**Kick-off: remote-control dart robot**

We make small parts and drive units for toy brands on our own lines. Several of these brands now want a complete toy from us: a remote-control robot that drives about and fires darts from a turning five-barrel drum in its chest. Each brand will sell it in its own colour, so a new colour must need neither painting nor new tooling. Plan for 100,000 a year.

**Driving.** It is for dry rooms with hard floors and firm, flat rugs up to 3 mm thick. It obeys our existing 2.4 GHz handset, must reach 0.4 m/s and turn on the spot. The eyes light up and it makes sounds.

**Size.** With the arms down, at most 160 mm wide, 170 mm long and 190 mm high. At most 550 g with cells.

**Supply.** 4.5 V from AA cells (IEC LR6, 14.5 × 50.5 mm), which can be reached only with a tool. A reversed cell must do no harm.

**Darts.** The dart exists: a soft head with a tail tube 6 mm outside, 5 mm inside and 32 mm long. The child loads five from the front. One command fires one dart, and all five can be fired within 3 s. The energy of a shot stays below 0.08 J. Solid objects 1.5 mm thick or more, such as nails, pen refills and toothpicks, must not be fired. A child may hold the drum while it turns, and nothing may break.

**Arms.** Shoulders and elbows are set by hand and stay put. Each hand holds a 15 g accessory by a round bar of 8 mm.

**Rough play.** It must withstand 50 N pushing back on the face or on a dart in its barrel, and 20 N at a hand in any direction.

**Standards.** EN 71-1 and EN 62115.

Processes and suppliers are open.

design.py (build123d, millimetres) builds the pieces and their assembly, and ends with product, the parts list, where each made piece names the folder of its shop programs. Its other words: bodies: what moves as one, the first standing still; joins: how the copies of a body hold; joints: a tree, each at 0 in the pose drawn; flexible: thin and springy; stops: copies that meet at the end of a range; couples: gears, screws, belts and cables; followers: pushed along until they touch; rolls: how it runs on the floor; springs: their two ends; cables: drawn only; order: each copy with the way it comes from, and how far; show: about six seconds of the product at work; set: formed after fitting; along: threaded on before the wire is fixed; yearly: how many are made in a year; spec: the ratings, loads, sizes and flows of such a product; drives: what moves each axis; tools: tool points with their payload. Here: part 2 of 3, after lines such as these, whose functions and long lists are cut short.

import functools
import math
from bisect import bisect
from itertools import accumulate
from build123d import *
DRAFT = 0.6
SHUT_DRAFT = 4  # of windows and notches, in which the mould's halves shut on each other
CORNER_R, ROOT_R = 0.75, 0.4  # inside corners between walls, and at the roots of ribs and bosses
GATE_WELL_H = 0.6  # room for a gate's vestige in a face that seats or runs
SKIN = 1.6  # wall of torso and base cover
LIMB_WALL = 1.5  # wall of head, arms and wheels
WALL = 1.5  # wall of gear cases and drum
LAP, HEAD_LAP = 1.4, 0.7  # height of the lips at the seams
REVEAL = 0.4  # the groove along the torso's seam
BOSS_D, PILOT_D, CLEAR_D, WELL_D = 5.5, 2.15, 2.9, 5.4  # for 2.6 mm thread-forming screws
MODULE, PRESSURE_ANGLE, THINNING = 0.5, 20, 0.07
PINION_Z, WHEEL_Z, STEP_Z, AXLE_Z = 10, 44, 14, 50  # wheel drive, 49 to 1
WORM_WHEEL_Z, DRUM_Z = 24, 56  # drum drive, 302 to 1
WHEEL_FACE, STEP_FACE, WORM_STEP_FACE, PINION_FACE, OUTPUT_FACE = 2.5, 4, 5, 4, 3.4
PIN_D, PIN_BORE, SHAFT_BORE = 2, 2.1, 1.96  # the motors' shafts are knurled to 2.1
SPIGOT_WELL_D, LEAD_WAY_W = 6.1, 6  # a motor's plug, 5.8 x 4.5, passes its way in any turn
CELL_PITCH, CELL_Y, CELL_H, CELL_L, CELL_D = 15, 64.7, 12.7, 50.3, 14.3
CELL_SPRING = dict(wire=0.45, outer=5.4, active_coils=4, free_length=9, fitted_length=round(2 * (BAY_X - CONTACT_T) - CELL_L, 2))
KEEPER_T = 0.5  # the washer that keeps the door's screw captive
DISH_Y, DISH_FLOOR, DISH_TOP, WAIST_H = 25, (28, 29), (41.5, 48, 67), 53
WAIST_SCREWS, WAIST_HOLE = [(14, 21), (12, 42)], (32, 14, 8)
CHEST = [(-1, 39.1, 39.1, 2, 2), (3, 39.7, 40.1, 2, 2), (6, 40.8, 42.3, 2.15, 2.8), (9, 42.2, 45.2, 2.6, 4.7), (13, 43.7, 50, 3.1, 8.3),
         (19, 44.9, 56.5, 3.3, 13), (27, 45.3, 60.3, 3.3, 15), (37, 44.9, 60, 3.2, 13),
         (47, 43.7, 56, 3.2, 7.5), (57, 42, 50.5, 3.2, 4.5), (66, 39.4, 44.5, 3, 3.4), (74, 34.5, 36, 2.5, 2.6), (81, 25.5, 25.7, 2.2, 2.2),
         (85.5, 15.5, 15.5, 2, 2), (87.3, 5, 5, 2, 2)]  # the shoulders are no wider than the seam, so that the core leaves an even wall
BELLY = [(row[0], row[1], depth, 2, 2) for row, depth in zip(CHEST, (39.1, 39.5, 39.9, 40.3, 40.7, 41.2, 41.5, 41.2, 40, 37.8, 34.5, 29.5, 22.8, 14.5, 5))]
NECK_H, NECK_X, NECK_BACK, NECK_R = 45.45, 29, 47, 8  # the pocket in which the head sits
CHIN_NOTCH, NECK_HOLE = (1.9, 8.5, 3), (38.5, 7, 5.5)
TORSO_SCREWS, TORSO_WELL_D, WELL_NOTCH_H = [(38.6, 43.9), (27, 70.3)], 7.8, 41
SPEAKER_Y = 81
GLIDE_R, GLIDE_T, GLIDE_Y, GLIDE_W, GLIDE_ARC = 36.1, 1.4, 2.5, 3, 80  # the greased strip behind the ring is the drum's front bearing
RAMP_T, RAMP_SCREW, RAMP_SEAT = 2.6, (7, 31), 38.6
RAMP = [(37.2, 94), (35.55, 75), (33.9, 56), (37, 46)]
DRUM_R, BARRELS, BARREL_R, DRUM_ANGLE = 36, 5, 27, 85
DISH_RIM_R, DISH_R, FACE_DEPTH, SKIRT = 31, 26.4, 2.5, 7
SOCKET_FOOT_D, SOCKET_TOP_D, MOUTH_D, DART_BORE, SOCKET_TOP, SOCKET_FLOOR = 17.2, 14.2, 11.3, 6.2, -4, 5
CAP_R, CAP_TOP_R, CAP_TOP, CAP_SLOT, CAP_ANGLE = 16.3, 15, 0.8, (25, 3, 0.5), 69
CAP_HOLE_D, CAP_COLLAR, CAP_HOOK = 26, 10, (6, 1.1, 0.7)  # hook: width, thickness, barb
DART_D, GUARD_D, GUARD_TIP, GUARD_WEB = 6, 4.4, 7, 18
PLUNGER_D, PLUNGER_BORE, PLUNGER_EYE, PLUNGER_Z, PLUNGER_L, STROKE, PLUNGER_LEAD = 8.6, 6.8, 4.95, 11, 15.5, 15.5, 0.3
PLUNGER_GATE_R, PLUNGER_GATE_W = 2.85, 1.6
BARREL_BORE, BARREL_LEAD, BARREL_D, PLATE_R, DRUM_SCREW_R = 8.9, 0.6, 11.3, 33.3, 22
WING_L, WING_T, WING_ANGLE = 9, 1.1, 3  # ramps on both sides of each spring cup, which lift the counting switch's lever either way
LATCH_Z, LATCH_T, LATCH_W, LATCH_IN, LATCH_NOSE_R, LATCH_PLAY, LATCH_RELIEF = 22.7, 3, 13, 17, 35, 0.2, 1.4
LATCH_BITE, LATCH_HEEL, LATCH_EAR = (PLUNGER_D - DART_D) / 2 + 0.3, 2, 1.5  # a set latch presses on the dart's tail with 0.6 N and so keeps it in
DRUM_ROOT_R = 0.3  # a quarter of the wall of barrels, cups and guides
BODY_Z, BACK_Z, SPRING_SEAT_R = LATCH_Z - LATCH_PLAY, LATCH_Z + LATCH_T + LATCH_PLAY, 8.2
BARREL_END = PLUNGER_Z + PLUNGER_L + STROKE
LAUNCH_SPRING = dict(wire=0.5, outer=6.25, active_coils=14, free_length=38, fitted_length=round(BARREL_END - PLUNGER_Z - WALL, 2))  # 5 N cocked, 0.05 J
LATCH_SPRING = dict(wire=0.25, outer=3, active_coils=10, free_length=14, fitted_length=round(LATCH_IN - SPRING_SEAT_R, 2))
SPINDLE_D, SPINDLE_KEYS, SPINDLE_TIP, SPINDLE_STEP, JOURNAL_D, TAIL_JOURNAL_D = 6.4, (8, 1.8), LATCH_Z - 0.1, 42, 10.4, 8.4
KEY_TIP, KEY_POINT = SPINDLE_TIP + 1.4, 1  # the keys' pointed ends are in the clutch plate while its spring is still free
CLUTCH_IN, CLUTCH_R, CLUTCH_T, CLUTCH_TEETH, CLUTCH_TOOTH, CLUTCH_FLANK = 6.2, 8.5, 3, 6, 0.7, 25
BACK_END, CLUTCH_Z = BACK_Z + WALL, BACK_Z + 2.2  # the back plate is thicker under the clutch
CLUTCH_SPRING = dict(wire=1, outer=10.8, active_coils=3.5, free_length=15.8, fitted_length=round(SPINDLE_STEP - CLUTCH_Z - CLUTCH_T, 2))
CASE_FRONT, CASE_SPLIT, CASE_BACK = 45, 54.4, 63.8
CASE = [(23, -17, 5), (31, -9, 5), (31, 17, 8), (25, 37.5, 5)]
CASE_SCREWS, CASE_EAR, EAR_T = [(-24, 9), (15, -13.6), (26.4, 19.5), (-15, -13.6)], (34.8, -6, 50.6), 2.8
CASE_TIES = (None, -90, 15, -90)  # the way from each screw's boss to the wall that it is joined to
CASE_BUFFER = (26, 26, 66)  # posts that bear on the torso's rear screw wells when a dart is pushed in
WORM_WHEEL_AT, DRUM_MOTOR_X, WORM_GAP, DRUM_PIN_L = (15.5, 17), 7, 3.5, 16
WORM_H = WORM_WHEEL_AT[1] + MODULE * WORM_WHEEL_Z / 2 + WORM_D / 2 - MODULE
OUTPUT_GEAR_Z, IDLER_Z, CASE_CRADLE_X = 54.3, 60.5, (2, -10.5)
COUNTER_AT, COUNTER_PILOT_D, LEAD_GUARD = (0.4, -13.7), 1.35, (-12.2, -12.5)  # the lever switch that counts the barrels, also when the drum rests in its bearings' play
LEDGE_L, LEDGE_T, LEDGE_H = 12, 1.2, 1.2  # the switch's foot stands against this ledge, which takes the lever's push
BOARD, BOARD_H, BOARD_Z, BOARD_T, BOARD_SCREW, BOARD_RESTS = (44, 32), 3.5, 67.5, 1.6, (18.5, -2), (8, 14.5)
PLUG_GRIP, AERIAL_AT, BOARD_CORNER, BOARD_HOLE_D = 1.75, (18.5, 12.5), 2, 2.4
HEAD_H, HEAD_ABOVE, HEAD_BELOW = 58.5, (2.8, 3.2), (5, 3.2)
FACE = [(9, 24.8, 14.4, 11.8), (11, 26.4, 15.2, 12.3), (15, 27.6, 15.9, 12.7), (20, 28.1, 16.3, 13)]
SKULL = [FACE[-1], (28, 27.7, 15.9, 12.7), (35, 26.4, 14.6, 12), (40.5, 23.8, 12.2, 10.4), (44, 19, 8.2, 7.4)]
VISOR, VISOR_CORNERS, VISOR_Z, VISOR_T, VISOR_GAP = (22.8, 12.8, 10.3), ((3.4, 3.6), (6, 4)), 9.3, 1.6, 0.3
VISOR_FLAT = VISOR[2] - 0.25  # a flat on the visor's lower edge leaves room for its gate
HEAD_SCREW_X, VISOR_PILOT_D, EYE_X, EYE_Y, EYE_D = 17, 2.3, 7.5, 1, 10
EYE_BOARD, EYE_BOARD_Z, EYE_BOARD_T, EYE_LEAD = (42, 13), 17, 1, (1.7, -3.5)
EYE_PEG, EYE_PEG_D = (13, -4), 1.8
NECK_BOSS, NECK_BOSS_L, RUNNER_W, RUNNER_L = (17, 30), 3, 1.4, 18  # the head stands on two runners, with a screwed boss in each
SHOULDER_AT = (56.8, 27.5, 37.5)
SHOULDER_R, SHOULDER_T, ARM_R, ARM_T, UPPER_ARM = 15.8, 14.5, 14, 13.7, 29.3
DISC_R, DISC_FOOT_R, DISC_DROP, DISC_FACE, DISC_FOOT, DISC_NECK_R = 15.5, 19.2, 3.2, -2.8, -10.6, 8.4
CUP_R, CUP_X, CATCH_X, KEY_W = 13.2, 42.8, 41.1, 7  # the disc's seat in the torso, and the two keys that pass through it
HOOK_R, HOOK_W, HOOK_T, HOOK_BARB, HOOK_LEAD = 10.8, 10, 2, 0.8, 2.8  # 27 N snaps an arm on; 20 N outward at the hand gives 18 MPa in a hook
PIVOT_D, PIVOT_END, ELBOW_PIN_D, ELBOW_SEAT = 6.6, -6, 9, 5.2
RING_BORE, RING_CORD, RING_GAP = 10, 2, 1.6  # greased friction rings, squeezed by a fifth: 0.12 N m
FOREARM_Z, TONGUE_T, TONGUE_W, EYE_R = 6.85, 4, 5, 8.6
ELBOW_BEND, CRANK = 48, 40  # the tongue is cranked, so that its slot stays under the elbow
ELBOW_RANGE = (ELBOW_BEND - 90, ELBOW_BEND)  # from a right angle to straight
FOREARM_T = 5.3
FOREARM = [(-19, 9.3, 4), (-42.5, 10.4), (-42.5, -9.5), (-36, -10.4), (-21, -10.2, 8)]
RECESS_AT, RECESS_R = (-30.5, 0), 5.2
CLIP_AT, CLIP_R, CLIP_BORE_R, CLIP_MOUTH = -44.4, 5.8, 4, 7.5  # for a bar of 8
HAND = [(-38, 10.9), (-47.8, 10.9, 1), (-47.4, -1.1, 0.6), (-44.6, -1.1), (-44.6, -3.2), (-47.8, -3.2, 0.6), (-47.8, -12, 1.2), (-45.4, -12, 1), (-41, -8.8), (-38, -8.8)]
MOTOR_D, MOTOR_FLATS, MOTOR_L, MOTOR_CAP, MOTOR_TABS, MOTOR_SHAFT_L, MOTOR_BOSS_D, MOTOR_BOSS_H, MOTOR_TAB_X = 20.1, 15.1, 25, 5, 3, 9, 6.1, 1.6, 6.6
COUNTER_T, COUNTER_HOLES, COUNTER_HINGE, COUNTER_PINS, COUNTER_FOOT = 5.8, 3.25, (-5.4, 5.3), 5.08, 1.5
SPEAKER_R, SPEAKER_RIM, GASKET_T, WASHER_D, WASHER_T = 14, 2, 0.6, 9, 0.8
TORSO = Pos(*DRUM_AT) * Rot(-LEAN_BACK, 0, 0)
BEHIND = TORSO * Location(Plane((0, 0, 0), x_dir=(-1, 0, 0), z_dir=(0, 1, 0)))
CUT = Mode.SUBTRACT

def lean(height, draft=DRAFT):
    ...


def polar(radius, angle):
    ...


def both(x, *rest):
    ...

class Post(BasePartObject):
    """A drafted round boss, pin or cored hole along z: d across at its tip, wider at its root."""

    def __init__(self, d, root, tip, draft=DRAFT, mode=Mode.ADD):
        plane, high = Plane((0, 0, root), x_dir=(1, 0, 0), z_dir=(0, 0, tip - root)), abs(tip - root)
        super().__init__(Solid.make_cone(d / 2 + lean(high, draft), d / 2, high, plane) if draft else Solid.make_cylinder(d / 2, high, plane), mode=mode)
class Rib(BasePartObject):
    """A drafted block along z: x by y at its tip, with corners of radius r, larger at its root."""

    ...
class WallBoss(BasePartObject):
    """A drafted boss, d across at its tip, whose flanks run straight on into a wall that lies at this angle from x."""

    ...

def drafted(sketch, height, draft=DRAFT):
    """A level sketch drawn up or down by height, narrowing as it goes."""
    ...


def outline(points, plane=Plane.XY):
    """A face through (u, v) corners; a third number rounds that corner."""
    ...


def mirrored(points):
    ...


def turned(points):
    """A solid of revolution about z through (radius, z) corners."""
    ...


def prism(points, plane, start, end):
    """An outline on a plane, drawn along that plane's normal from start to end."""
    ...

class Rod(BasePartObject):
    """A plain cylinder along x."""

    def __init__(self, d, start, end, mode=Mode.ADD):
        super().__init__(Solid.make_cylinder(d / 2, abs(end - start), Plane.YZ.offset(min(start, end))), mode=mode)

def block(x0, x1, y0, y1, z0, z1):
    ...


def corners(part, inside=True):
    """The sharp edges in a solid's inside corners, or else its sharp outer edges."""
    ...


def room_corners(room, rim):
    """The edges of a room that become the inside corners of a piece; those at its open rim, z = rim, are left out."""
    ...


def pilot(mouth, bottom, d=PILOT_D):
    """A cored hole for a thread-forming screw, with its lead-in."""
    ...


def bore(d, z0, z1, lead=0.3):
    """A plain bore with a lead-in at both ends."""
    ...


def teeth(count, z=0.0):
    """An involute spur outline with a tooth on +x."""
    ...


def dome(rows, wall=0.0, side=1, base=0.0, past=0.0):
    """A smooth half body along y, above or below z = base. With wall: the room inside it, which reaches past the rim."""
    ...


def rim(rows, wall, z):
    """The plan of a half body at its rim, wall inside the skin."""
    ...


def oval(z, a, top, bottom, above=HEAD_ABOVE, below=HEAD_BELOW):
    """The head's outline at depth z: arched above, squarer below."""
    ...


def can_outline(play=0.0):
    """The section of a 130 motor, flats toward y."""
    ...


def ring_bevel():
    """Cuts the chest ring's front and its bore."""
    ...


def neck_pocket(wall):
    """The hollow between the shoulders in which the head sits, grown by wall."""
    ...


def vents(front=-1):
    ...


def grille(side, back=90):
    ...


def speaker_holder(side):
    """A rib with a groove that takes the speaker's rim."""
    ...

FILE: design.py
def shoulder_seat(way, reach=50):
    """The cup for a shoulder disc, with the slots for its two hooks and its two keys."""
    _, y, z = SHOULDER_AT
    through = CATCH_X - 0.7
    with BuildPart() as seat:
        with Locations(Plane((0, y, z), x_dir=(0, 1, 0), z_dir=(way, 0, 0))):
            Post(2 * CUP_R, reach, CUP_X)
        for side in (1, -1):
            add(block(way * through, way * (CUP_X + 1), y - HOOK_W / 2 - 0.1, y + HOOK_W / 2 + 0.1, z + side * (HOOK_R - HOOK_T - HOOK_BARB - 0.3), z + side * (HOOK_R + 0.05)))
            add(block(way * through, way * (CUP_X + 1), y + side * (CUP_R - 2.2), y + side * (CUP_R - 0.65), z - KEY_W / 2 - 0.1, z + KEY_W / 2 + 0.1))
    return seat.part


def cup_backs():
    """The flat walls behind the shoulders' cups, on which the hooks catch; they run on up into the shell."""
    _, y, z = SHOULDER_AT
    r, top = CUP_R + 1.3, 70
    with BuildPart() as backs:
        with Locations(*both(CATCH_X + 4, y)):
            Rib(8 - 2 * lean(r), 2 * r, top, z - r)
        with BuildSketch(Plane.YZ):
            add(outline([(y - r + 0.3, z - r + 0.1, r - 1), (y + r - 0.3, z - r + 0.1, r - 1), (y + r + 0.3, top), (y - r - 0.3, top)]))
        extrude(amount=60, both=True, mode=Mode.INTERSECT)
    return backs.part


def neck_openings():
    """The notch under the chin and the way for the eyes' lead."""
    with BuildPart() as openings:
        with Locations((0, CHIN_NOTCH[1])):
            Rib(CHIN_NOTCH[0], CHIN_NOTCH[2], NECK_H + 1, NECK_H - 6, draft=SHUT_DRAFT)
        with Locations((0, NECK_HOLE[0])):
            Rib(*NECK_HOLE[1:], NECK_H + 1, NECK_H - SKIN - 0.5, r=1.5)
    return openings.part


def torso_wells(top=70):
    with BuildPart() as wells:
        with Locations(*[place for screw in TORSO_SCREWS for place in both(*screw)]):
            Post(WELL_D, top, WALL, draft=0.52)
        with Locations(*both(TORSO_SCREWS[0][0] + 4, TORSO_SCREWS[0][1])):
            Rib(8, 4.4, top, WELL_NOTCH_H, draft=2)  # opens the front wells where the skin would run out to an edge
    return wells.part


def chest_corners(room):
    """The corners of the chest's room, but for those at its seam, its ring and the speaker's seat."""
    return [edge for edge in corners(room, inside=False) if edge.center().Z > SPEAKER_R + 1 and GLIDE_Y + 0.5 < edge.center().Y < SPEAKER_Y + 3]


def make_upper_torso():
    screws = [place for screw in TORSO_SCREWS for place in both(*screw)]
    socket_floor = NECK_H - NECK_BOSS_L
    with BuildPart() as room:
        add(dome(CHEST, SKIN, past=1) - block(-50, 50, -5, 2.5, -5, 70))
        add(neck_pocket(SKIN), mode=CUT)
        fillet(chest_corners(room.part), CORNER_R)
        for place, angle in zip(screws[:2], (0, 180)):
            with Locations(place):
                WallBoss(TORSO_WELL_D, angle, 70, -2, mode=CUT)
        with Locations(*screws[2:]):
            Post(TORSO_WELL_D, 70, -2, draft=0.52, mode=CUT)
        with Locations(*both(*RAMP_SCREW)):
            Post(BOSS_D, NECK_H - 1, RAMP_SEAT, mode=CUT)
        with Locations(*both(*NECK_BOSS)):
            Post(BOSS_D + 2.8, NECK_H - 1, socket_floor - WALL, mode=CUT)
        add([cup_backs(), speaker_holder(1)], mode=CUT)
        fillet(chest_corners(room.part), ROOT_R)
    with BuildPart() as lap:
        add(Solid.extrude(rim(CHEST, SKIN / 2 - 0.05, -1), (0, 0, LAP + 1.1)) - block(-50, 50, -5, 4.6, -5, 5))
        add(block(-50, 50, -5, 95, -1, REVEAL))
        with Locations(*screws):
            Post(TORSO_WELL_D - 1.5, -2, LAP + 1, draft=0, mode=CUT)
    with BuildPart() as shell:
        add(dome(CHEST))
        add([neck_pocket(0), ring_bevel()], mode=CUT)
        add(room.part, mode=CUT)
        add(lap.part, mode=CUT)
        add([vents(), grille(1), shoulder_seat(1), shoulder_seat(-1), torso_wells()], mode=CUT)
        with Locations(*screws):
            Post(CLEAR_D, -1, WALL, draft=0, mode=CUT)
        with Locations(*both(*RAMP_SCREW)):
            add(pilot(RAMP_SEAT, NECK_H + 1), mode=CUT)
        with Locations(*both(*NECK_BOSS)):  # sockets for the head's bosses
            Post(BOSS_D + 0.2, NECK_H, socket_floor - 0.1, draft=2, mode=CUT)
            Post(CLEAR_D, socket_floor, socket_floor - WALL, draft=0, mode=CUT)
        with Locations((0, FACE[-1][0] - 0.5)):
            Rib(5, 2.4, NECK_H + 0.1, NECK_H - GATE_WELL_H, r=1, draft=20, mode=CUT)  # clears the gate under the head
        add(neck_openings(), mode=CUT)
    return shell.part


def below_waist(wall):
    """All that lies under the torso's flat foot, in the torso's frame."""
    return TORSO.inverse() * block(-60, 60, -60, 120, 0, WAIST_H + wall)


def on_waist(x, y):
    return tuple((TORSO.inverse() * Pos(x, y, WAIST_H + SKIN / 2)).position)


def sector(inner, outer, angle, start, end):
    """A piece of a ring about z that lies evenly about -y."""
    return Solid.revolve(outline([(inner, start), (outer, start), (outer, end), (inner, end)], Plane.XZ).face(), angle, Axis.Z).rotate(Axis.Z, -90 - angle / 2)


def make_drum_glide():
    with BuildPart() as glide:
        add(sector(GLIDE_R, GLIDE_R + GLIDE_T, GLIDE_ARC, 0, GLIDE_W))
        chamfer(glide.edges().filter_by(Axis.Z).group_by(SortBy.DISTANCE)[0], 0.4)
    return glide.part


def glide_groove():
    """The room for the drum's glide, open straight up."""
    outer = GLIDE_R + GLIDE_T
    x, _ = polar(outer, GLIDE_ARC / 2 + 0.3 - 90)
    with BuildPart() as groove:
        with BuildSketch(Plane.XY.offset(GLIDE_Y)):
            Circle(outer)
            Rectangle(2 * x, 2 * outer, mode=Mode.INTERSECT)
        extrude(amount=GLIDE_W + 0.2)
        with BuildSketch(Plane.XY.offset(GLIDE_Y + 0.1 + GLIDE_W / 2)):  # pockets for the gate, which may lie at either end
            Circle(outer)
            Rectangle(2 * (x + GATE_WELL_H), 2 * outer, mode=Mode.INTERSECT)
        extrude(amount=GLIDE_W / 4, both=True)
    return groove.part


def make_lower_torso():
    screws = [place for screw in TORSO_SCREWS for place in both(*screw)]
    (ear_x, ear_z, ear_y), from_behind = CASE_EAR, TORSO.inverse() * BEHIND
    with BuildPart() as room:
        add(dome(BELLY, SKIN, side=-1, past=LAP + 0.3) - block(-50, 50, -5, GLIDE_Y, -70, 5))
        add([below_waist(SKIN), speaker_holder(-1)], mode=CUT)
        add(from_behind * sector(GLIDE_R + 0.6, GLIDE_R + GLIDE_T + 3, GLIDE_ARC + 9, GLIDE_Y - 0.5, GLIDE_Y + GLIDE_W + 1.3), mode=CUT)  # bed of the drum's glide
        add(from_behind * glide_groove())
        with Locations(*screws):
            Post(BOSS_D, -40, 0, mode=CUT)
        with Locations(*both(ear_x, ear_y)):
            Post(BOSS_D, -40, ear_z, mode=CUT)
        with Locations(*both(ear_x + 4, CASE_SPLIT + 0.65)):
            Rib(10, 1, -40, ear_z + EAR_T, mode=CUT)  # the gear case's ears drop in between these ribs and the front bosses
        with Locations(*both(ear_x, (ear_y + CASE_SPLIT) / 2 + 1)):
            Rib(1.6, 3, -40, ear_z - 0.5, mode=CUT)
    with BuildPart() as lip:
        add(Solid.extrude(rim(CHEST, SKIN / 2 + 0.05, -0.5), (0, 0, LAP + 0.5)) - block(-50, 50, -5, 4.8, -5, 5))
        with Locations(*screws):
            Rib(12, TORSO_WELL_D + 1, 0, LAP + 1, draft=0, mode=CUT)
    with BuildPart() as shell:
        add(dome(BELLY, side=-1))
        add(lip.part)
        add([below_waist(0), ring_bevel()], mode=CUT)
        add(room.part, mode=CUT)
        add(grille(-1), mode=CUT)
        for screw, depth in zip(TORSO_SCREWS, (13, 17.5)):  # cored down to the wall
            with Locations(*both(*screw)):
                add(pilot(0, -depth), mode=CUT)
        with Locations(*both(ear_x, ear_y)):
            add(pilot(ear_z, ear_z - 12.5), mode=CUT)
        with Locations(*[on_waist(*place) for screw in WAIST_SCREWS for place in both(*screw)]):
            Rib(CLEAR_D, CLEAR_D + 0.9, -2.2, 2.2, r=1.35, draft=0, mode=CUT)  # oblong: the screws stand upright, the mould leans
        with Locations(on_waist(0, WAIST_HOLE[0])):
            Rib(*WAIST_HOLE[1:], -4, 4, r=2.5, draft=0, mode=CUT)
    return shell.part


def make_trip_ramp():  # pushes each latch in just past the top, and keeps the gear case from tipping forward
    (x, y), under, stop = RAMP_SCREW, RAMP_SEAT - WALL, CASE_FRONT - 0.2
    start, middle, apex, end = (polar(*spot) for spot in RAMP)
    with BuildPart() as ramp:
        with Locations(((start[0] + end[0]) / 2, LATCH_Z + LATCH_T / 2)):
            Rib(end[0] - start[0], RAMP_T, under, end[1] - 1)
        with BuildSketch(Plane.XZ):
            with BuildLine():
                ThreePointArc(start, middle, apex)
                Polyline(apex, end, (end[0] + 2, end[1]), (end[0] + 2, 0), (start[0] - 2, 0), (start[0] - 2, start[1]), start)
            make_face()
        extrude(amount=-stop, mode=CUT)
        add(prism([(-x - 3.5, LATCH_Z - 0.3, 1), (end[0] + 0.6, LATCH_Z - 0.3, 0.5), (end[0] + 0.6, y - 3, 2), (x + 3, y + 3.5), (x, stop), (-x, stop), (-x - 3.5, y + 2, 3)],
                  Plane.XY, under, RAMP_SEAT))
        add(prism([(stop - 1.6, under), (stop, under), (stop, under - 1.9), (stop - 0.6, under - 2.7), (stop - 1.5, under - 2.7)], Plane.YZ, -x, x))
        with Locations(*both(x, y)):
            Post(CLEAR_D, under, RAMP_SEAT, draft=0, mode=CUT)
    return ramp.part


def barrels(radius=BARREL_R, between=False):
    return PolarLocations(radius, BARRELS, 180 / BARRELS * between)


def make_drum_face():
    back, r = FACE_DEPTH + WALL, DRUM_R
    room = turned([(0, SKIRT), (r - WALL + 0.1, SKIRT), (r - WALL - 0.05, WALL), (DISH_RIM_R + 0.4, WALL, 2), (DISH_R + 0.4, back, 2), (0, back)])
    with BuildPart() as face:
        add(turned([(CAP_HOLE_D / 2, FACE_DEPTH), (DISH_R, FACE_DEPTH), (DISH_RIM_R, 0), (r - 0.15, 0, 0.4), (r, SKIRT), (CAP_HOLE_D / 2, SKIRT)]))
        with barrels():
            add(turned([(0, SOCKET_TOP), (SOCKET_TOP_D / 2, SOCKET_TOP, 0.4), (SOCKET_FOOT_D / 2 - 0.2, -0.4), (SOCKET_FOOT_D / 2, FACE_DEPTH + 0.5), (0, FACE_DEPTH + 0.5)]))
        add(room, mode=CUT)
        with barrels():
            Post(MOUTH_D + 2.2, 1, SOCKET_FLOOR + WALL)
        with barrels(DRUM_SCREW_R, between=True):
            Post(BOSS_D - 0.3, back - 0.5, BODY_Z - WALL)
        Post(CAP_HOLE_D + 2.4, back - 0.5, CAP_COLLAR)  # the cap's hooks catch behind this collar
        fillet([edge for edge in corners(face.part) if room.is_inside(edge @ 0.5, 0.01)], DRUM_ROOT_R)
        with barrels():
            add(turned([(0, SOCKET_FLOOR), (BARREL_BORE / 2, SOCKET_FLOOR), (BARREL_BORE / 2 - 0.07, PLUNGER_Z - 0.3), (BARREL_BORE / 2 - 0.3, PLUNGER_Z), (0, PLUNGER_Z)]))  # spigot
            add(turned([(0, SOCKET_TOP), (MOUTH_D / 2 + 0.3, SOCKET_TOP), (MOUTH_D / 2, SOCKET_TOP + 0.3), (MOUTH_D / 2 - 0.15, SOCKET_FLOOR, DRUM_ROOT_R),
                        (DART_BORE / 2 + 0.4, SOCKET_FLOOR), (DART_BORE / 2 + 0.07, SOCKET_FLOOR + 0.4), (DART_BORE / 2, PLUNGER_Z), (0, PLUNGER_Z)]), mode=CUT)
        with barrels(DRUM_SCREW_R, between=True):
            add(pilot(BODY_Z - WALL, back + 0.5), mode=CUT)
        Post(CAP_HOLE_D, CAP_COLLAR, FACE_DEPTH, mode=CUT)
        with PolarLocations(CAP_HOLE_D / 2, 1, CAP_ANGLE - DRUM_ANGLE + 90):
            Rib(3, 2.2, CAP_COLLAR, FACE_DEPTH, mode=CUT)  # keyway for the cap
    return face.part


def cap_hooks():
    (width, thick, barb), r, catch = CAP_HOOK, CAP_HOLE_D / 2 - 0.05, CAP_COLLAR + 0.1
    with BuildPart() as hooks:
        add(turned([(r - thick - 0.15, CAP_TOP + 1), (r, CAP_TOP + 1), (r, catch), (r + barb, catch + 0.05), (r + barb, catch + 0.4), (r - 0.3, catch + 2.4), (r - thick, catch + 2.4)]))
        Rib(2 * CAP_R, width, CAP_TOP, catch + 2.4, mode=Mode.INTERSECT)
    return hooks.part


def make_drum_cap():
    length, width, depth = CAP_SLOT
    with BuildPart() as cap:
        add(turned([(0, CAP_TOP), (CAP_TOP_R, CAP_TOP), (CAP_R, FACE_DEPTH - 0.5), (CAP_R, FACE_DEPTH), (0, FACE_DEPTH)]))
        with BuildSketch(Plane.XY.offset(CAP_TOP)):
            SlotOverall(length, width)
        extrude(amount=depth, taper=20, mode=CUT)
        add(cap_hooks())
        with PolarLocations(CAP_HOLE_D / 2 - 0.75, 2, 90):
            Rib(1.3, 2, FACE_DEPTH - 0.5, FACE_DEPTH + WALL)
        with Locations((0, CAP_HOLE_D / 2)):
            Rib(2, 2.4, FACE_DEPTH - 0.5, FACE_DEPTH + WALL)  # key
    return cap.part


def make_barrel_body():
    front, plate, stop = SOCKET_FLOOR + WALL, BODY_Z - WALL, LATCH_IN - BARREL_R + LATCH_HEEL + LATCH_BITE
    with BuildPart() as body:
        Post(2 * PLATE_R, BODY_Z, plate, draft=1)
        Post(2 * SPRING_SEAT_R - 0.1, BODY_Z, BACK_Z)
        with barrels():
            Post(BARREL_D + 0.2, plate, front)
            with Locations(*[(SPRING_SEAT_R + 2.5 - BARREL_R, way * (LATCH_SPRING["outer"] / 2 + 0.85)) for way in (1, -1)]):
                Rib(8, 1.2, BODY_Z, BACK_Z)  # guides of the latch's spring
        with barrels(DRUM_SCREW_R, between=True):
            Post(BOSS_D, BODY_Z, BACK_Z)
        fillet(corners(body.part), DRUM_ROOT_R)
        with barrels():
            with Locations(*[(stop + 5.6, way * (LATCH_W / 2 + LATCH_PLAY + 0.7)) for way in (1, -1)]):
                Rib(11.2 - 2 * lean(LATCH_T), 1.3, BODY_Z, BACK_Z)  # guides of the latch, whose ears stop on their square ends
        fillet([edge for edge in corners(body.part) if edge.length > LATCH_T], DRUM_ROOT_R)
        with barrels():
            add(turned([(0, front), (BARREL_BORE / 2 + lean(BODY_Z - front), front), (BARREL_BORE / 2, BODY_Z - 2 * BARREL_LEAD), (BARREL_BORE / 2 + BARREL_LEAD, BODY_Z), (0, BODY_Z)]),
                mode=CUT)  # the bore leads the fired plunger in
        with barrels(DRUM_SCREW_R, between=True):
            Post(CLEAR_D, BACK_Z, plate, mode=CUT)
        Post(JOURNAL_D + 0.15, plate, BACK_Z, mode=CUT)
    return body.part


def clutch_teeth(z, height, start=CLUTCH_IN, reach=CLUTCH_R):
    foot = 0.15 + height / math.tan(math.radians(CLUTCH_FLANK))
    with BuildPart() as ridges:
        with PolarLocations(0, CLUTCH_TEETH):
            add(prism([(-foot, z), (foot, z), (0.15, z + height), (-0.15, z + height)], Plane.YZ, start, reach))
    return ridges.part


def make_back_plate():
    top, guard = BARREL_END + WALL, GUARD_D / 2
    with BuildPart() as plate:
        Post(2 * PLATE_R, BACK_Z, BACK_END, draft=0)
        with barrels():
            Post(BARREL_D, BACK_END, top)  # with their wings, also the five lobes that work the counting switch
            for way in (1, -1):
                with Locations(Rot(0, 0, -way * WING_ANGLE) * Pos((WING_T - BARREL_D) / 2 + 0.03, way * (WING_L + 0.5) / 2)):
                    Rib(WING_T, WING_L - 0.5, BACK_END, top)
        fillet(corners(plate.part), DRUM_ROOT_R)
        add(turned([(0, BACK_END), (CLUTCH_R + 9, BACK_END), (CLUTCH_R + 1.5, CLUTCH_Z), (0, CLUTCH_Z)]))
        Post(JOURNAL_D - 0.1, BACK_Z, SPINDLE_TIP + 0.05)
        add(clutch_teeth(CLUTCH_Z, CLUTCH_TOOTH))
        with barrels():
            Post(BARREL_BORE - 0.1, BACK_Z, BARREL_END, mode=CUT)
            add(turned([(0, GUARD_TIP), (guard - 0.4, GUARD_TIP), (guard, GUARD_TIP + 0.8), (guard + lean(BARREL_END - GUARD_TIP, 0.52), BARREL_END), (0, BARREL_END)]))  # guard pin
            Post(GUARD_D - 2.1, GUARD_TIP, GUARD_WEB, mode=CUT)
            Post(GUARD_D - 1.9, top, GUARD_WEB + WALL, mode=CUT)
        with barrels(DRUM_SCREW_R, between=True):
            Post(CLEAR_D, BACK_Z, BACK_END, draft=0, mode=CUT)
        add(bore(SPINDLE_D + 0.25, SPINDLE_TIP + 0.05, KEY_TIP - 0.15, 0.2), mode=CUT)
        Post(SPINDLE_KEYS[0] + 0.25, CLUTCH_Z, KEY_TIP - 0.15, mode=CUT)  # runs on the crests of the spindle's keys
    return plate.part


def make_plunger():  # a cup with an eye, which slides on the guard pin
    r, room, eye, taper = PLUNGER_D / 2, PLUNGER_BORE / 2, PLUNGER_EYE / 2, lean(PLUNGER_L, 0.52)
    with BuildPart() as plunger:
        add(turned([(eye, 0), (r - taper - PLUNGER_LEAD, 0), (r - taper, 2 * PLUNGER_LEAD), (r, PLUNGER_L), (room, PLUNGER_L), (room - taper, WALL), (eye + 0.2, WALL), (eye, WALL - 0.4)]))
        with Locations((PLUNGER_GATE_R, 0)):
            Rib(PLUNGER_D / 2, PLUNGER_GATE_W, 0, GATE_WELL_H, draft=20, mode=CUT)  # sinks the gate under the stop face
    return plunger.part


def make_latch():  # x runs outward from the barrel's axis
    r, w, nose, heel = PLUNGER_D / 2, LATCH_W / 2, LATCH_NOSE_R - BARREL_R, LATCH_IN - BARREL_R
    flank = [(heel, -w - LATCH_EAR, 0.6), (heel + LATCH_HEEL, -w - LATCH_EAR), (heel + LATCH_HEEL, -w), (4.6, -w, 1.5), (nose - 1, -2.6), (nose, -0.8, 1)]
    with BuildPart() as latch:
        add(prism([*flank, *[(x, -y, *rest) for x, y, *rest in flank[::-1]]], Plane.XY, 0, LATCH_T))
        add(prism([(-r, -r - 0.3, 3), (r + LATCH_RELIEF, -r - 0.3, 4), (r + LATCH_RELIEF, r + 0.3, 4), (-r, r + 0.3, 3)], Plane.XY, 0, LATCH_T), mode=CUT)
        add(prism([(-r - 0.5, 0), (-r + 0.2, 0), (-r + 0.2, 1.4)], Plane.XZ, -2.2, 2.2), mode=CUT)  # lead-in for a dart that is put back in a cocked barrel
    return latch.part


def spindle_keys():
    """The four pointed keys along which the clutch plate slides on the spindle."""
    across, width = SPINDLE_KEYS
    half, taper = width / 2, lean(SPINDLE_STEP - KEY_TIP, 0.52)
    with BuildPart() as keys:
        with PolarLocations(0, 2, angular_range=180):
            add(prism(mirrored([(0.2, KEY_TIP), (half, KEY_TIP + KEY_POINT), (half + taper, SPINDLE_STEP)]), Plane.XZ, -across, across))
        Post(across, SPINDLE_STEP, KEY_TIP, draft=0.52, mode=Mode.INTERSECT)
    return keys.part


def make_clutch_plate():
    across, width = SPINDLE_KEYS
    with BuildPart() as plate:
        Post(2 * CLUTCH_R, 0, CLUTCH_T, draft=0)
        add(clutch_teeth(0, CLUTCH_TOOTH + 0.02, CLUTCH_IN - 0.8, CLUTCH_R + 1), mode=CUT)  # the grooves run on past both ends of the teeth
        with PolarLocations(0, 2, angular_range=180):
            Rib(across + 0.4, width + 0.4, 0, CLUTCH_T, draft=0, mode=CUT)
        add(bore(SPINDLE_D + 0.45, 0, CLUTCH_T), mode=CUT)
    return plate.part


def make_drum_spindle():  # the output gear with its shaft
    gear_back, shoulder = OUTPUT_GEAR_Z + OUTPUT_FACE, IDLER_Z + 0.1
    with BuildPart() as spindle:
        extrude(teeth(DRUM_Z, OUTPUT_GEAR_Z), OUTPUT_FACE, dir=(0, 0, 1))
        Post(MODULE * DRUM_Z - 4.4, gear_back, OUTPUT_GEAR_Z + 1.8, mode=CUT)
        Post(JOURNAL_D - 0.25, OUTPUT_GEAR_Z, SPINDLE_STEP)
        Post(JOURNAL_D, OUTPUT_GEAR_Z + 1.8, shoulder)
        Post(TAIL_JOURNAL_D, shoulder, CASE_BACK)
        *_, journal_root, web, tail_root = corners(spindle.part).filter_by(GeomType.CIRCLE).group_by(Axis.Z)
        fillet(web, CORNER_R)
        fillet(journal_root + tail_root, DRUM_ROOT_R)
        Post(SPINDLE_D, SPINDLE_STEP, SPINDLE_TIP)
        add(spindle_keys())
        Post(5.6, CASE_BACK, SPINDLE_STEP + WALL, mode=CUT)
        fillet(spindle.edges(Select.LAST).sort_by(Axis.Z)[0], CORNER_R)
        Post(2.5, SPINDLE_STEP + WALL, SPINDLE_TIP + 9, mode=CUT)
        add(pilot(SPINDLE_TIP, SPINDLE_TIP + 9), mode=CUT)
    return spindle.part


def idler_place():
    """Where the compound gear meshes with both the output gear and the worm wheel."""
    a, b, c = MODULE * (DRUM_Z + STEP_Z) / 2, MODULE * (WHEEL_Z + STEP_Z) / 2, math.hypot(*WORM_WHEEL_AT)
    return polar(a, math.degrees(math.atan2(*WORM_WHEEL_AT[::-1]) - math.acos((a * a + c * c - b * b) / (2 * a * c))))


IDLER_AT = idler_place()
WORM_WHEEL_FRONT = CASE_SPLIT - WHEEL_FACE / 2


def drum_case(wall, end):
    """Half of the drum's gear case, from the split to end, wall inside its skin."""
    side = math.copysign(1, end - CASE_SPLIT)
    with BuildSketch(Plane.XY.offset(CASE_SPLIT - side * bool(wall))) as plan:
        add(outline(mirrored(CASE)))
        if wall:
            offset(amount=-wall)
    return drafted(plan.sketch, end - side * wall - CASE_SPLIT + side * bool(wall))

def drum_case_room(end, gear_ends):
    """The room in half of the case: what is left by the motor's cradle, the screw bosses and the bosses that end at the gears."""
    floor = end + math.copysign(WALL / 2, CASE_SPLIT - end)
    with BuildPart() as room:
        add(drum_case(WALL, end))
        fillet(room_corners(room.part, CASE_SPLIT), CORNER_R)
        with Locations((DRUM_MOTOR_X + MOTOR_BOSS_H / 2, WORM_H + 3)):
            Rib(MOTOR_BOSS_H - 0.2, 16, floor, CASE_SPLIT, mode=CUT)
        with Locations(*[(x, WORM_H + 1.5) for x in CASE_CRADLE_X]):
            Rib(1.2, 19, floor, CASE_SPLIT, mode=CUT)
        if end < CASE_SPLIT:
            with Locations((DRUM_MOTOR_X - MOTOR_L - 0.9, WORM_H)):
                Rib(1.4, 9, floor, CASE_SPLIT, mode=CUT)  # stop behind the motor
            with Locations(*counter_screws()):
                WallBoss(3.8, -90, floor, CASE_FRONT + 5, mode=CUT)
        for place, angle in zip(CASE_SCREWS, CASE_TIES):
            with Locations(place):
                WallBoss(BOSS_D, angle, floor, CASE_SPLIT, mode=CUT) if angle else Post(BOSS_D, floor, CASE_SPLIT, mode=CUT)
        for place, d, z in zip(((0, 0), IDLER_AT, WORM_WHEEL_AT), (JOURNAL_D + 2.8, 4.6, 4.6), gear_ends):
            with Locations(place):
                Post(d, floor, z, mode=CUT)
        fillet(room_corners(room.part, CASE_SPLIT), ROOT_R)
        add(Solid.extrude(Plane((DRUM_MOTOR_X, WORM_H, CASE_SPLIT), x_dir=(0, 1, 0), z_dir=(1, 0, 0)) * can_outline(0.05).face(), (-MOTOR_L, 0, 0)))
        with Locations((0, WORM_H, CASE_SPLIT)):
            Rod(MOTOR_BOSS_D + 0.1, DRUM_MOTOR_X - MOTOR_L - 2, DRUM_MOTOR_X + 2)
    return room.part


def ear_holes(top=0):
    x, y, z = CASE_EAR
    return [Solid.make_cylinder(CLEAR_D / 2, top - y + 0.5, Plane((u, y - 0.5, z), z_dir=(0, 1, 0))) for u in (x, -x)]


def counter_screws():
    return [(COUNTER_AT[0] + x, COUNTER_AT[1]) for x in (COUNTER_HOLES, -COUNTER_HOLES)]


def make_drum_case_front():
    ends = (OUTPUT_GEAR_Z - 0.15, IDLER_Z - WHEEL_FACE - STEP_FACE - 0.2, WORM_WHEEL_FRONT - 0.2)
    x, y, z = CASE_EAR
    with BuildPart() as case:
        add(drum_case(0, CASE_FRONT))
        with Locations(*both(x - 0.6, y + EAR_T / 2)):
            Rib(8.4, EAR_T - 0.15, CASE_SPLIT, 2 * z - CASE_SPLIT)  # ears
        with Locations(LEAD_GUARD):
            Rib(1.2, 7, CASE_FRONT, CASE_FRONT - 4)  # keeps the switch's leads from the drum
        fillet(corners(case.part), ROOT_R)
        with Locations((COUNTER_AT[0], COUNTER_AT[1] + COUNTER_FOOT + LEDGE_T / 2 + lean(LEDGE_H))):
            Rib(LEDGE_L, LEDGE_T, CASE_FRONT, CASE_FRONT - LEDGE_H)  # its root is sharp, so that the switch's corner seats
        add(drum_case_room(CASE_FRONT, ends), mode=CUT)
        Post(JOURNAL_D + 0.05, ends[0], CASE_FRONT, mode=CUT)
        chamfer(case.edges(Select.LAST).filter_by(GeomType.CIRCLE).sort_by(Axis.Z)[-1], DRUM_ROOT_R)
        for place, end in zip((IDLER_AT, WORM_WHEEL_AT), ends[1:]):
            with Locations(place):
                add(turned([(0, end), (1.3, end), (PIN_D / 2 + 0.07, end - 0.3), (PIN_D / 2 - 0.01, CASE_SPLIT - DRUM_PIN_L / 2), (0, CASE_SPLIT - DRUM_PIN_L / 2)]), mode=CUT)
        with Locations(*CASE_SCREWS):
            add(pilot(CASE_SPLIT, CASE_FRONT + WALL), mode=CUT)
        with Locations(*counter_screws()):
            Post(COUNTER_PILOT_D, CASE_FRONT, CASE_FRONT + 5, draft=0, mode=CUT)
        add(ear_holes(), mode=CUT)
    return case.part


def lead_way():
    """The opening in the case's back over the motor's terminals."""
    with BuildPart() as way:
        with Locations((DRUM_MOTOR_X - MOTOR_L - 2.2, WORM_H)):
            Rib(LEAD_WAY_W, 16.5, CASE_BACK - WALL - CORNER_R, CASE_BACK, r=1.5, draft=0)
    return way.part


def make_drum_case_back():
    ends = (IDLER_Z + 0.3, IDLER_Z + 0.2, WORM_WHEEL_FRONT + WHEEL_FACE + WORM_STEP_FACE + 0.2)
    with BuildPart() as case:
        add(drum_case(0, CASE_BACK))
        with Locations(*both(BOARD_SCREW[0], BOARD_H - BOARD_SCREW[1])):
            Post(4.6, CASE_BACK, BOARD_Z)
        with Locations(*both(BOARD_RESTS[0], BOARD_H + BOARD_RESTS[1]), *both(BOARD_RESTS[0], BOARD_H - BOARD_RESTS[1])):
            Post(2.2, CASE_BACK, BOARD_Z)
        fillet(corners(case.part), ROOT_R)
        with Locations(*both(*CASE_BUFFER[:2])):
            Post(3, CASE_BACK, CASE_BUFFER[2])
        add([drum_case_room(CASE_BACK, ends), lead_way()], mode=CUT)
        add(bore(TAIL_JOURNAL_D + 0.25, ends[0], CASE_BACK), mode=CUT)
        for place, end in zip((IDLER_AT, WORM_WHEEL_AT), ends[1:]):
            with Locations(place):
                add(turned([(0, end), (1.3, end), (PIN_D / 2 + 0.01, end + 0.3), (PIN_D / 2 + 0.01, CASE_SPLIT + DRUM_PIN_L / 2 + 0.1), (0, CASE_SPLIT + DRUM_PIN_L / 2 + 0.1)]), mode=CUT)
        with Locations(*both(BOARD_SCREW[0], BOARD_H - BOARD_SCREW[1])):
            Post(1.75, BOARD_Z, CASE_BACK - WALL, draft=0, mode=CUT)
        with Locations(*CASE_SCREWS):
            Post(CLEAR_D, CASE_SPLIT, CASE_BACK, mode=CUT)
    return case.part


def make_main_board():
    with BuildPart() as board:
        with BuildSketch():
            RectangleRounded(*BOARD, BOARD_CORNER)
            with Locations(*both(*BOARD_SCREW)):
                Circle(BOARD_HOLE_D / 2, mode=CUT)
        extrude(amount=BOARD_T)
    return board.part


# ---------------------------------------------------------------- head and arms


def head_body(rows, wall=0.0):
    return Solid.make_loft([oval(z, a - wall, top - wall, bottom - wall) for z, a, top, bottom in rows])


def head_lap(wall, z0, z1):
    _, a, top, bottom = FACE[-1]
    return Solid.extrude(Face(oval(z0, a - wall, top - wall, bottom - wall)), (0, 0, z1 - z0))


def face_room(wall):
    (_, *near), (split, *wide) = FACE[1], FACE[-1]
    return head_body([(VISOR_Z + VISOR_T + wall, *near), (FACE[2][0] + 1, *FACE[2][1:]), (split + HEAD_LAP + 0.3, *wide)], wall)


def skull_room(wall):
    (seam, *rim_sizes), *middle, (end, *end_sizes) = SKULL
    rows = [(z - wall * (k / (len(SKULL) - 1)) ** 1.5, *sizes) for k, (z, *sizes) in enumerate(middle, 1)]
    return head_body([(seam - 0.5, *rim_sizes), *rows, (end - wall, *(size + 0.8 * wall for size in end_sizes))], wall)


def visor_plate(play, z0, z1):
    return Solid.extrude(Face(oval(z0, *(size + play for size in VISOR), *VISOR_CORNERS)), (0, 0, z1 - z0))


def make_head_front():
    split, floor = FACE[-1][0], VISOR_Z + VISOR_T
    with BuildPart() as shell:
        add(head_body(FACE))
        add(head_lap(LIMB_WALL / 2, split - 0.5, split + HEAD_LAP))  # lip
        add([face_room(LIMB_WALL), visor_plate(VISOR_GAP, FACE[0][0] - 1, floor)], mode=CUT)
        fillet(corners(shell.part).group_by(Axis.Z)[0], VISOR_GAP - 0.05)
        fillet(corners(shell.part).group_by(Axis.Z)[0], CORNER_R)
        with Locations(*both(*EYE_PEG)):  # pointed pegs that locate the eye board
            Post(EYE_PEG_D + 1.2, floor + 1, EYE_BOARD_Z)
            add(turned([(0, EYE_BOARD_Z), (EYE_PEG_D / 2, EYE_BOARD_Z), (EYE_PEG_D / 2, EYE_BOARD_Z + 1.6), (0.5, EYE_BOARD_Z + 2.4), (0, EYE_BOARD_Z + 2.4)]))
        with Locations(*both(EYE_X, EYE_Y)):
            Post(EYE_D, floor, floor + LIMB_WALL, draft=0, mode=CUT)  # windows for the eyes
        with Locations(*both(HEAD_SCREW_X, 0)):
            Post(BOSS_D, floor, floor + LIMB_WALL, draft=0, mode=CUT)
    return shell.part


def neck_slot(reach=16):
    """The way for the eyes' lead, open to the rim."""
    with BuildPart() as slot:
        with Locations((0, -(reach + 7) / 2)):
            Rib(NECK_HOLE[1] - 1, reach - 7, FACE[-1][0] - 1, NECK_HOLE[0] + 1.5, draft=SHUT_DRAFT)
    return slot.part


def neck_bosses():
    """Where the head's bosses stand; z points down into the torso."""
    return Locations(*[Plane((x, NECK_H - HEAD_H, z), x_dir=(1, 0, 0), z_dir=(0, -1, 0)) for x, z in both(*NECK_BOSS)])


def neck_pilots():
    return [place * pilot(NECK_BOSS_L, -3.5) for place in neck_bosses().local_locations]


def make_head_back():
    split, board = FACE[-1][0], EYE_BOARD_Z + EYE_BOARD_T
    with BuildPart() as room:
        add(skull_room(LIMB_WALL))
        with Locations(*both(HEAD_SCREW_X, 0)):
            Post(TORSO_WELL_D, SKULL[-1][0], split, mode=CUT)
    with BuildPart() as lap:
        add(head_lap(LIMB_WALL / 2 - 0.08, split - 1, split + HEAD_LAP + 0.1))
        add(block(-HEAD_SCREW_X - 4.5, HEAD_SCREW_X + 4.5, -6, 6, split, split + 3), mode=CUT)
    with BuildPart() as shell:
        add(head_body(SKULL))
        with neck_bosses():
            Rib(RUNNER_W, RUNNER_L, -5, 0)
            Post(BOSS_D, -3, NECK_BOSS_L)
        add(room.part, mode=CUT)
        add([lap.part, neck_slot(), *neck_pilots()], mode=CUT)
        with Locations(*both(HEAD_SCREW_X, 0)):
            Post(BOSS_D, split, board)  # clamps the eye board on the visor's post
            Post(WELL_D, SKULL[-1][0] + 1, split + WALL, mode=CUT)
            Post(CLEAR_D, board, split + WALL, draft=0, mode=CUT)
    return shell.part


def make_visor():
    with BuildPart() as visor:
        add(visor_plate(0, VISOR_Z, VISOR_Z + VISOR_T))
        split(bisect_by=Plane.XZ.offset(VISOR_FLAT), keep=Keep.BOTTOM)
        with Locations(*both(HEAD_SCREW_X, 0)):
            Post(BOSS_D - 0.3, VISOR_Z + VISOR_T, EYE_BOARD_Z)
            add(pilot(EYE_BOARD_Z, VISOR_Z + VISOR_T - 0.2, VISOR_PILOT_D), mode=CUT)
    return visor.part


def make_eye_board():
    with BuildPart() as board:
        with BuildSketch():
            RectangleRounded(*EYE_BOARD, BOARD_CORNER)
            with Locations(*both(HEAD_SCREW_X, 0)):
                Circle(CLEAR_D / 2, mode=CUT)
            with Locations(*both(*EYE_PEG)):
                Circle(EYE_PEG_D / 2 + 0.1, mode=CUT)
        extrude(amount=EYE_BOARD_T)
    return board.part


def disc_body(wall):
    """The lopsided cone of a shoulder disc with its neck, wall inside the skin."""
    foot = Wire.make_circle(DISC_FOOT_R - 1.2 * wall, Plane((0, -DISC_DROP, DISC_FOOT - 0.01 * wall)))
    face = Wire.make_circle(DISC_R - 0.6 * wall, Plane((0, -0.45 * wall, DISC_FACE - wall)))
    with BuildPart() as body:
        add(Solid.make_loft([foot, face], ruled=True))
        Post(2 * (DISC_NECK_R - wall), DISC_FACE - wall - 0.5, -0.3 - 1.6 * wall, draft=3)
    return body.part


def hook_catch(up):
    """Where a hook's barb lies on the torso's drafted flat."""
    return CATCH_X - SHOULDER_AT[0] - 0.05 - up * lean(HOOK_R)


def hook_wedge():
    """The flanks of the hooks and of their windows."""
    with BuildPart() as wedge:
        Rib(HOOK_W - 0.8, 40, 0, hook_catch(1) - 0.5 - HOOK_LEAD, draft=SHUT_DRAFT)
    return wedge.part


def hook_windows():
    """Openings through which the mould forms the hooks' barbs."""
    barb = HOOK_R + HOOK_BARB
    with BuildPart() as windows:
        with BuildSketch(Plane.YZ):
            for up in (1, -1):
                catch = hook_catch(up)
                add(outline([(up * y, z) for y, z in ((HOOK_R - lean(catch), 0), (barb + lean(catch, SHUT_DRAFT), 0), (barb, catch), (HOOK_R, catch))]))
        extrude(amount=HOOK_W, both=True)
        add(hook_wedge(), mode=Mode.INTERSECT)
    return windows.part


def make_shoulder_disc():
    seat, inside = CUP_X - SHOULDER_AT[0], DISC_FACE - LIMB_WALL + 0.5
    with BuildPart() as spigot:
        Post(2 * CUP_R - 0.2, inside, seat)
        Post(2 * CUP_R - 2.6, seat, inside, mode=CUT)
        Rib(HOOK_W + 3, 40, seat, inside, mode=CUT)
        with Locations(*both(CUP_R - 1.42, 0)):
            Rib(1.1, KEY_W - 0.25, inside, seat - 2)  # keys
    with BuildPart() as hooks:
        with BuildSketch(Plane.YZ):
            for up in (1, -1):
                catch, barb = hook_catch(up), HOOK_R + HOOK_BARB
                add(outline([(up * y, z) for y, z in ((HOOK_R - HOOK_T - 0.35, inside), (barb, inside), (barb, catch - 0.5),
                                                      (HOOK_R - 0.4, catch - 0.5 - HOOK_LEAD), (HOOK_R - HOOK_T, catch - 0.5 - HOOK_LEAD))]))
        extrude(amount=HOOK_W, both=True)
        add(hook_wedge(), mode=Mode.INTERSECT)
    with BuildPart() as room:
        add(disc_body(LIMB_WALL))
        with PolarLocations(CUP_R - 4.6, 4, 45):
            Rib(8, 1, 0, PIVOT_END + 0.3, mode=CUT)  # brace the pivot's eye on the spigot
    with BuildPart() as disc:
        add(disc_body(0))
        add(room.part, mode=CUT)
        add(spigot.part)
        Post(PIVOT_D + 3.4, -1, PIVOT_END + 0.05)
        add(hooks.part)
        add(hook_windows(), mode=CUT)
        add(turned([(0, 0), (PIVOT_D / 2 + 0.8, 0), (PIVOT_D / 2 + 0.2, -0.6), (PIVOT_D / 2 + 0.12, PIVOT_END), (0, PIVOT_END)]), mode=CUT)
        add(turned([(RING_BORE / 2 - 0.25, 0), (RING_BORE / 2 + RING_CORD + 0.25, 0), (RING_BORE / 2 + RING_CORD + 0.2, -RING_GAP), (RING_BORE / 2 - 0.2, -RING_GAP)]), mode=CUT)
    return disc.part


def arm_plan(wall, z):
    with BuildSketch(Plane.XY.offset(z)) as plan:
        Circle(SHOULDER_R - wall)
        with Locations((0, -UPPER_ARM / 2)):
            SlotCenterToCenter(UPPER_ARM, 2 * (ARM_R - wall), rotation=90)
    return plan.sketch


def arm_body(wall):
    """The upper arm's round shoulder and its shank, wall inside the skin."""
    start = WALL - bool(wall)
    with BuildPart() as shoulder:
        Post(2 * (SHOULDER_R - wall - lean(SHOULDER_T - WALL)), start, SHOULDER_T - wall)
        fillet(shoulder.edges().group_by(Axis.Z)[-1], 4.5 - wall)
    with BuildPart() as arm:
        with BuildSketch(Plane.XY.offset(start)):
            with Locations((0, -UPPER_ARM / 2 - 2)):
                SlotCenterToCenter(UPPER_ARM - 4, 2 * (ARM_R - wall), rotation=90)
        extrude(amount=ARM_T - wall - start, taper=DRAFT)
        fillet(arm.edges().group_by(Axis.Z)[-1], 3 - wall)
        add(shoulder.part)
    return arm.part


def forearm_sweep(z0, z1, reach=20):
    """The slot through which the forearm's tongue swings; its ends are the elbow's stops."""
    ends, half = [], TONGUE_W + lean(FOREARM_Z - z0, SHUT_DRAFT)
    for turn, side in zip(ELBOW_RANGE, (-1, 1)):
        angle = 270 - ELBOW_BEND + CRANK + turn
        ends.append([tuple(Vector(0, -UPPER_ARM) + Vector(*polar(along, angle)) + Vector(*polar(half, angle + 90 * side)))[:2] for along in (4, reach)])
    middle = tuple(Vector(0, -UPPER_ARM) + Vector(*polar(1.5 * reach, 270 - ELBOW_BEND + CRANK + sum(ELBOW_RANGE) / 2)))[:2]
    return drafted(outline([*ends[0], middle, *ends[1][::-1]], Plane.XY.offset(z0)), z1 - z0, SHUT_DRAFT)


@functools.cache
def make_left_arm_shell():
    with BuildPart() as braces:  # the cover bears on these, and they brace the pivot on the wall
        with PolarLocations(SHOULDER_R / 2 + 3, 4, 45):
            Rib(SHOULDER_R + 1, 1, SHOULDER_T, WALL)
        with PolarLocations(SHOULDER_R, 4, 45):
            Rib(SHOULDER_R + 1, 3, WALL, WALL + 2, mode=CUT)  # room for the cover's lip
    with BuildPart() as room:
        add(arm_body(LIMB_WALL))
        Post(PIVOT_D + 0.4, SHOULDER_T - 1, WALL, mode=CUT)
        add(braces.part, mode=CUT)
        with Locations((0, -UPPER_ARM)):
            Post(BOSS_D, ARM_T, ELBOW_SEAT, mode=CUT)
            with PolarLocations(6, 4, 45):
                Rib(4, 1, ARM_T, FOREARM_Z, mode=CUT)  # the forearm bears on these
        fillet([edge for edge in corners(room.part, inside=False) if edge.center().Z > WALL + 2.1], ROOT_R)
    with BuildPart() as shell:
        add(arm_body(0))
        add([room.part, forearm_sweep(WALL - 0.5, FOREARM_Z + 0.3) - Solid.make_cylinder(ARM_R - 3.5, ARM_T, Plane((0, -UPPER_ARM, 0)))], mode=CUT)
        Post(PIVOT_D, WALL, PIVOT_END)
        add(pilot(PIVOT_END, SHOULDER_T - LIMB_WALL), mode=CUT)
        with Locations((0, -UPPER_ARM)):
            add(pilot(ELBOW_SEAT, ARM_T - 1.3), mode=CUT)
    return shell.part


def make_right_arm_shell():
    with BuildPart() as shell:
        add(mirror(make_left_arm_shell(), Plane.YZ, mode=Mode.PRIVATE))
    return shell.part


def make_arm_cover():
    with BuildPart() as lip:
        extrude(arm_plan(LIMB_WALL + 0.15, WALL), 1.2)
        extrude(arm_plan(LIMB_WALL + 1.25, WALL), 1.2, mode=CUT)
        add(block(-20, 20, -UPPER_ARM + 3, -60, 0, 5), mode=CUT)
    with BuildPart() as cover:
        extrude(arm_plan(0, 0), WALL)
        chamfer(cover.edges().group_by(Axis.Z)[0], 0.4)
        add(lip.part)
        add(bore(PIVOT_D + 0.3, 0, WALL), mode=CUT)
        with Locations((0, -UPPER_ARM)):
            add(turned([(0, WALL), (ELBOW_PIN_D / 2, WALL), (ELBOW_PIN_D / 2 - 0.06, FOREARM_Z - 0.7), (ELBOW_PIN_D / 2 - 0.4, FOREARM_Z - 0.3), (0, FOREARM_Z - 0.3)]))  # elbow pin
            Post(BOSS_D + 0.15, FOREARM_Z, ELBOW_SEAT, mode=CUT)
            Post(WELL_D, 0, ELBOW_SEAT - WALL, mode=CUT)
            Post(CLEAR_D, 0, ELBOW_SEAT, draft=0, mode=CUT)
    return cover.part


def clip_bore(reach=14):
    """The bore of the hand's clip and its flared mouth, along y."""
    throat = CLIP_MOUTH / 2 + lean(reach)
    with BuildSketch() as section:
        Circle(CLIP_BORE_R + lean(reach))
        Polygon((0, 0.2 - throat), (-8, -throat - 1), (-8, throat + 1), (0, throat - 0.2), align=None)
    return Plane((CLIP_AT, reach, 0), x_dir=(1, 0, 0), z_dir=(0, -1, 0)) * drafted(section.sketch, reach + 13)


def forearm_pocket():
    """The hollow in the forearm's inner side, round its ring."""
    with BuildSketch(Plane.XY.offset(-FOREARM_T)) as plan:
        add(outline(FOREARM))
        offset(amount=-LIMB_WALL)
        with Locations((CLIP_AT, 0)):
            Rectangle(2 * CLIP_R, 30, mode=CUT)
    with BuildPart() as pocket:
        add(drafted(plan.sketch, 2 * FOREARM_T - LIMB_WALL))
        fillet(pocket.edges().group_by(Axis.Z)[-1], 0.7)
        with Locations(RECESS_AT):
            Post(2 * RECESS_R + 2.4, FOREARM_T, -FOREARM_T, mode=CUT)
            Post(2 * RECESS_R - 0.2, -FOREARM_T, FOREARM_T - LIMB_WALL)
    return pocket.part


@functools.cache
def make_left_forearm():
    with BuildPart() as hand:
        with Locations((CLIP_AT, 0, 0)):
            Cylinder(CLIP_R, 30, rotation=(90, 0, 0))
        add(drafted(outline(HAND), CLIP_R + 1) + drafted(outline(HAND), -CLIP_R - 1), mode=Mode.INTERSECT)
    clear, cranked = ARM_R + 0.5, lambda along, aside: tuple(Vector(-along, aside).rotate(Axis.Z, CRANK))[:2]
    corner = (clear - TONGUE_W * math.sin(math.radians(CRANK))) / math.cos(math.radians(CRANK))
    with BuildSketch() as tongue:
        Circle(EYE_R)
        add(outline([cranked(0, TONGUE_W), (*cranked(corner, TONGUE_W), 0.8), (-clear, TONGUE_W, 1), (-22, TONGUE_W), (-28, -9), (*cranked(clear + 4, -TONGUE_W), 3), cranked(0, -TONGUE_W)]))
    with BuildPart() as forearm:
        add(drafted(outline(FOREARM), FOREARM_T, 1))
        fillet(forearm.edges().group_by(Axis.Z)[-1].sort_by(Axis.X)[1:], 2.5)
        add(drafted(outline(FOREARM), -FOREARM_T, 1))
        fillet(forearm.edges().group_by(Axis.Z)[0].sort_by(Axis.X)[1:], 0.9)
        add([drafted(tongue.sketch, -TONGUE_T), hand.part])
        add([forearm_pocket(), clip_bore(), bore(ELBOW_PIN_D + 0.2, RING_GAP + WALL - FOREARM_Z, 0)], mode=CUT)
        Post(RING_BORE + 2 * RING_CORD + 0.8, -TONGUE_T, RING_GAP + WALL - FOREARM_Z, draft=0, mode=CUT)  # seat of the friction ring
    return forearm.part


def make_right_forearm():
    with BuildPart() as forearm:
        add(mirror(make_left_forearm(), Plane.YZ, mode=Mode.PRIVATE))
    return forearm.part


# ---------------------------------------------------------------- springs and bought parts


def coil(spring):
    with BuildPart() as tube:
        Post(spring["outer"], 0, spring["fitted_length"], draft=0)
        Post(spring["outer"] - 2 * spring["wire"], 0, spring["fitted_length"], draft=0, mode=CUT)
    return tube.part


def make_launch_spring():
    return coil(LAUNCH_SPRING)


def make_latch_spring():
    return coil(LATCH_SPRING)


def make_clutch_spring():
    return coil(CLUTCH_SPRING)


def make_cell_spring():
    return coil(CELL_SPRING)


def make_screw(d, length):
    head_r, head_h = 0.945 * d, 0.83 * d
    with BuildPart() as screw:
        add(turned([(0, -length), (0.1 * d, -length), (d / 2, 0.8 * d - length), (d / 2, 0), (head_r, 0), (head_r, 0.55 * head_h), (0.67 * head_r, head_h), (0, head_h)]))
        for x, y in ((d, 0.22 * d), (0.22 * d, d)):
            Rib(x, y, head_h, 0.35 * head_h, draft=0, mode=CUT)
    return screw.part


def make_washer():
    with BuildPart() as washer:
        Post(WASHER_D, 0, WASHER_T, draft=0)
        Post(3.2, 0, WASHER_T, draft=0, mode=CUT)
    return washer.part


def make_keeper():
    with BuildPart() as keeper:
        Post(BOSS_D, 0, KEEPER_T, draft=0)
        Post(2.6, 0, KEEPER_T, draft=0, mode=CUT)
    return keeper.part


def make_friction_ring():
    with BuildPart() as ring:
        Torus((RING_BORE + RING_CORD) / 2, RING_CORD / 2)
    return ring.part


def make_cell():
    r = CELL_D / 2
    with BuildPart() as cell:
        add(turned([(0, 0), (r - 0.4, 0), (r, 0.5), (r, CELL_L - 1.7), (r - 0.4, CELL_L - 1.2), (2.55, CELL_L - 1.2), (2.55, CELL_L), (0, CELL_L)]))
    return cell.part


def make_motor():
    with BuildPart() as motor:
        extrude(can_outline(), MOTOR_CAP - MOTOR_L)
        fillet(motor.faces().sort_by(Axis.Z)[-1].edges(), 0.9)
        with BuildSketch(Plane.XY.offset(MOTOR_CAP - MOTOR_L)):  # plastic end cap
            Circle(MOTOR_D / 2 - 0.5)
            Rectangle(MOTOR_D, MOTOR_FLATS - 1, mode=Mode.INTERSECT)
        extrude(amount=-MOTOR_CAP)
        Post(MOTOR_BOSS_D, 0, MOTOR_BOSS_H, draft=0)
        Post(MOTOR_BOSS_D, -MOTOR_L, -MOTOR_L - MOTOR_TABS / 2, draft=0)
        Post(PIN_D + 0.04, MOTOR_BOSS_H, -MOTOR_BOSS_H - 1, draft=0, mode=CUT)
        with Locations(*both(MOTOR_TAB_X, 0)):
            Rib(0.4, 2, -MOTOR_L, -MOTOR_L - MOTOR_TABS, draft=0)  # terminals
    return motor.part


def make_motor_shaft():
    with BuildPart() as shaft:
        Post(PIN_D, -MOTOR_BOSS_H - 0.9, MOTOR_SHAFT_L, draft=0)
        chamfer(shaft.edges().group_by(Axis.Z)[-1], 0.2)
    return shaft.part


def make_capacitor():
    """A ceramic disc whose two legs lie on the motor's terminals."""
    with BuildPart() as capacitor:
        with Locations((0, 4.6)):
            Post(4.4, -0.6, 0.6, draft=0)
        for way in (1, -1):
            add(prism([(way * 1, 3.6), (way * (MOTOR_TAB_X - 0.6), 0.4), (way * (MOTOR_TAB_X - 0.6), -0.8), (way * (MOTOR_TAB_X - 0.2), -0.8), (way * (MOTOR_TAB_X - 0.2), 0.65),
                       (way * 1, 4.1)], Plane.XY, -0.2, 0.2))
    return capacitor.part
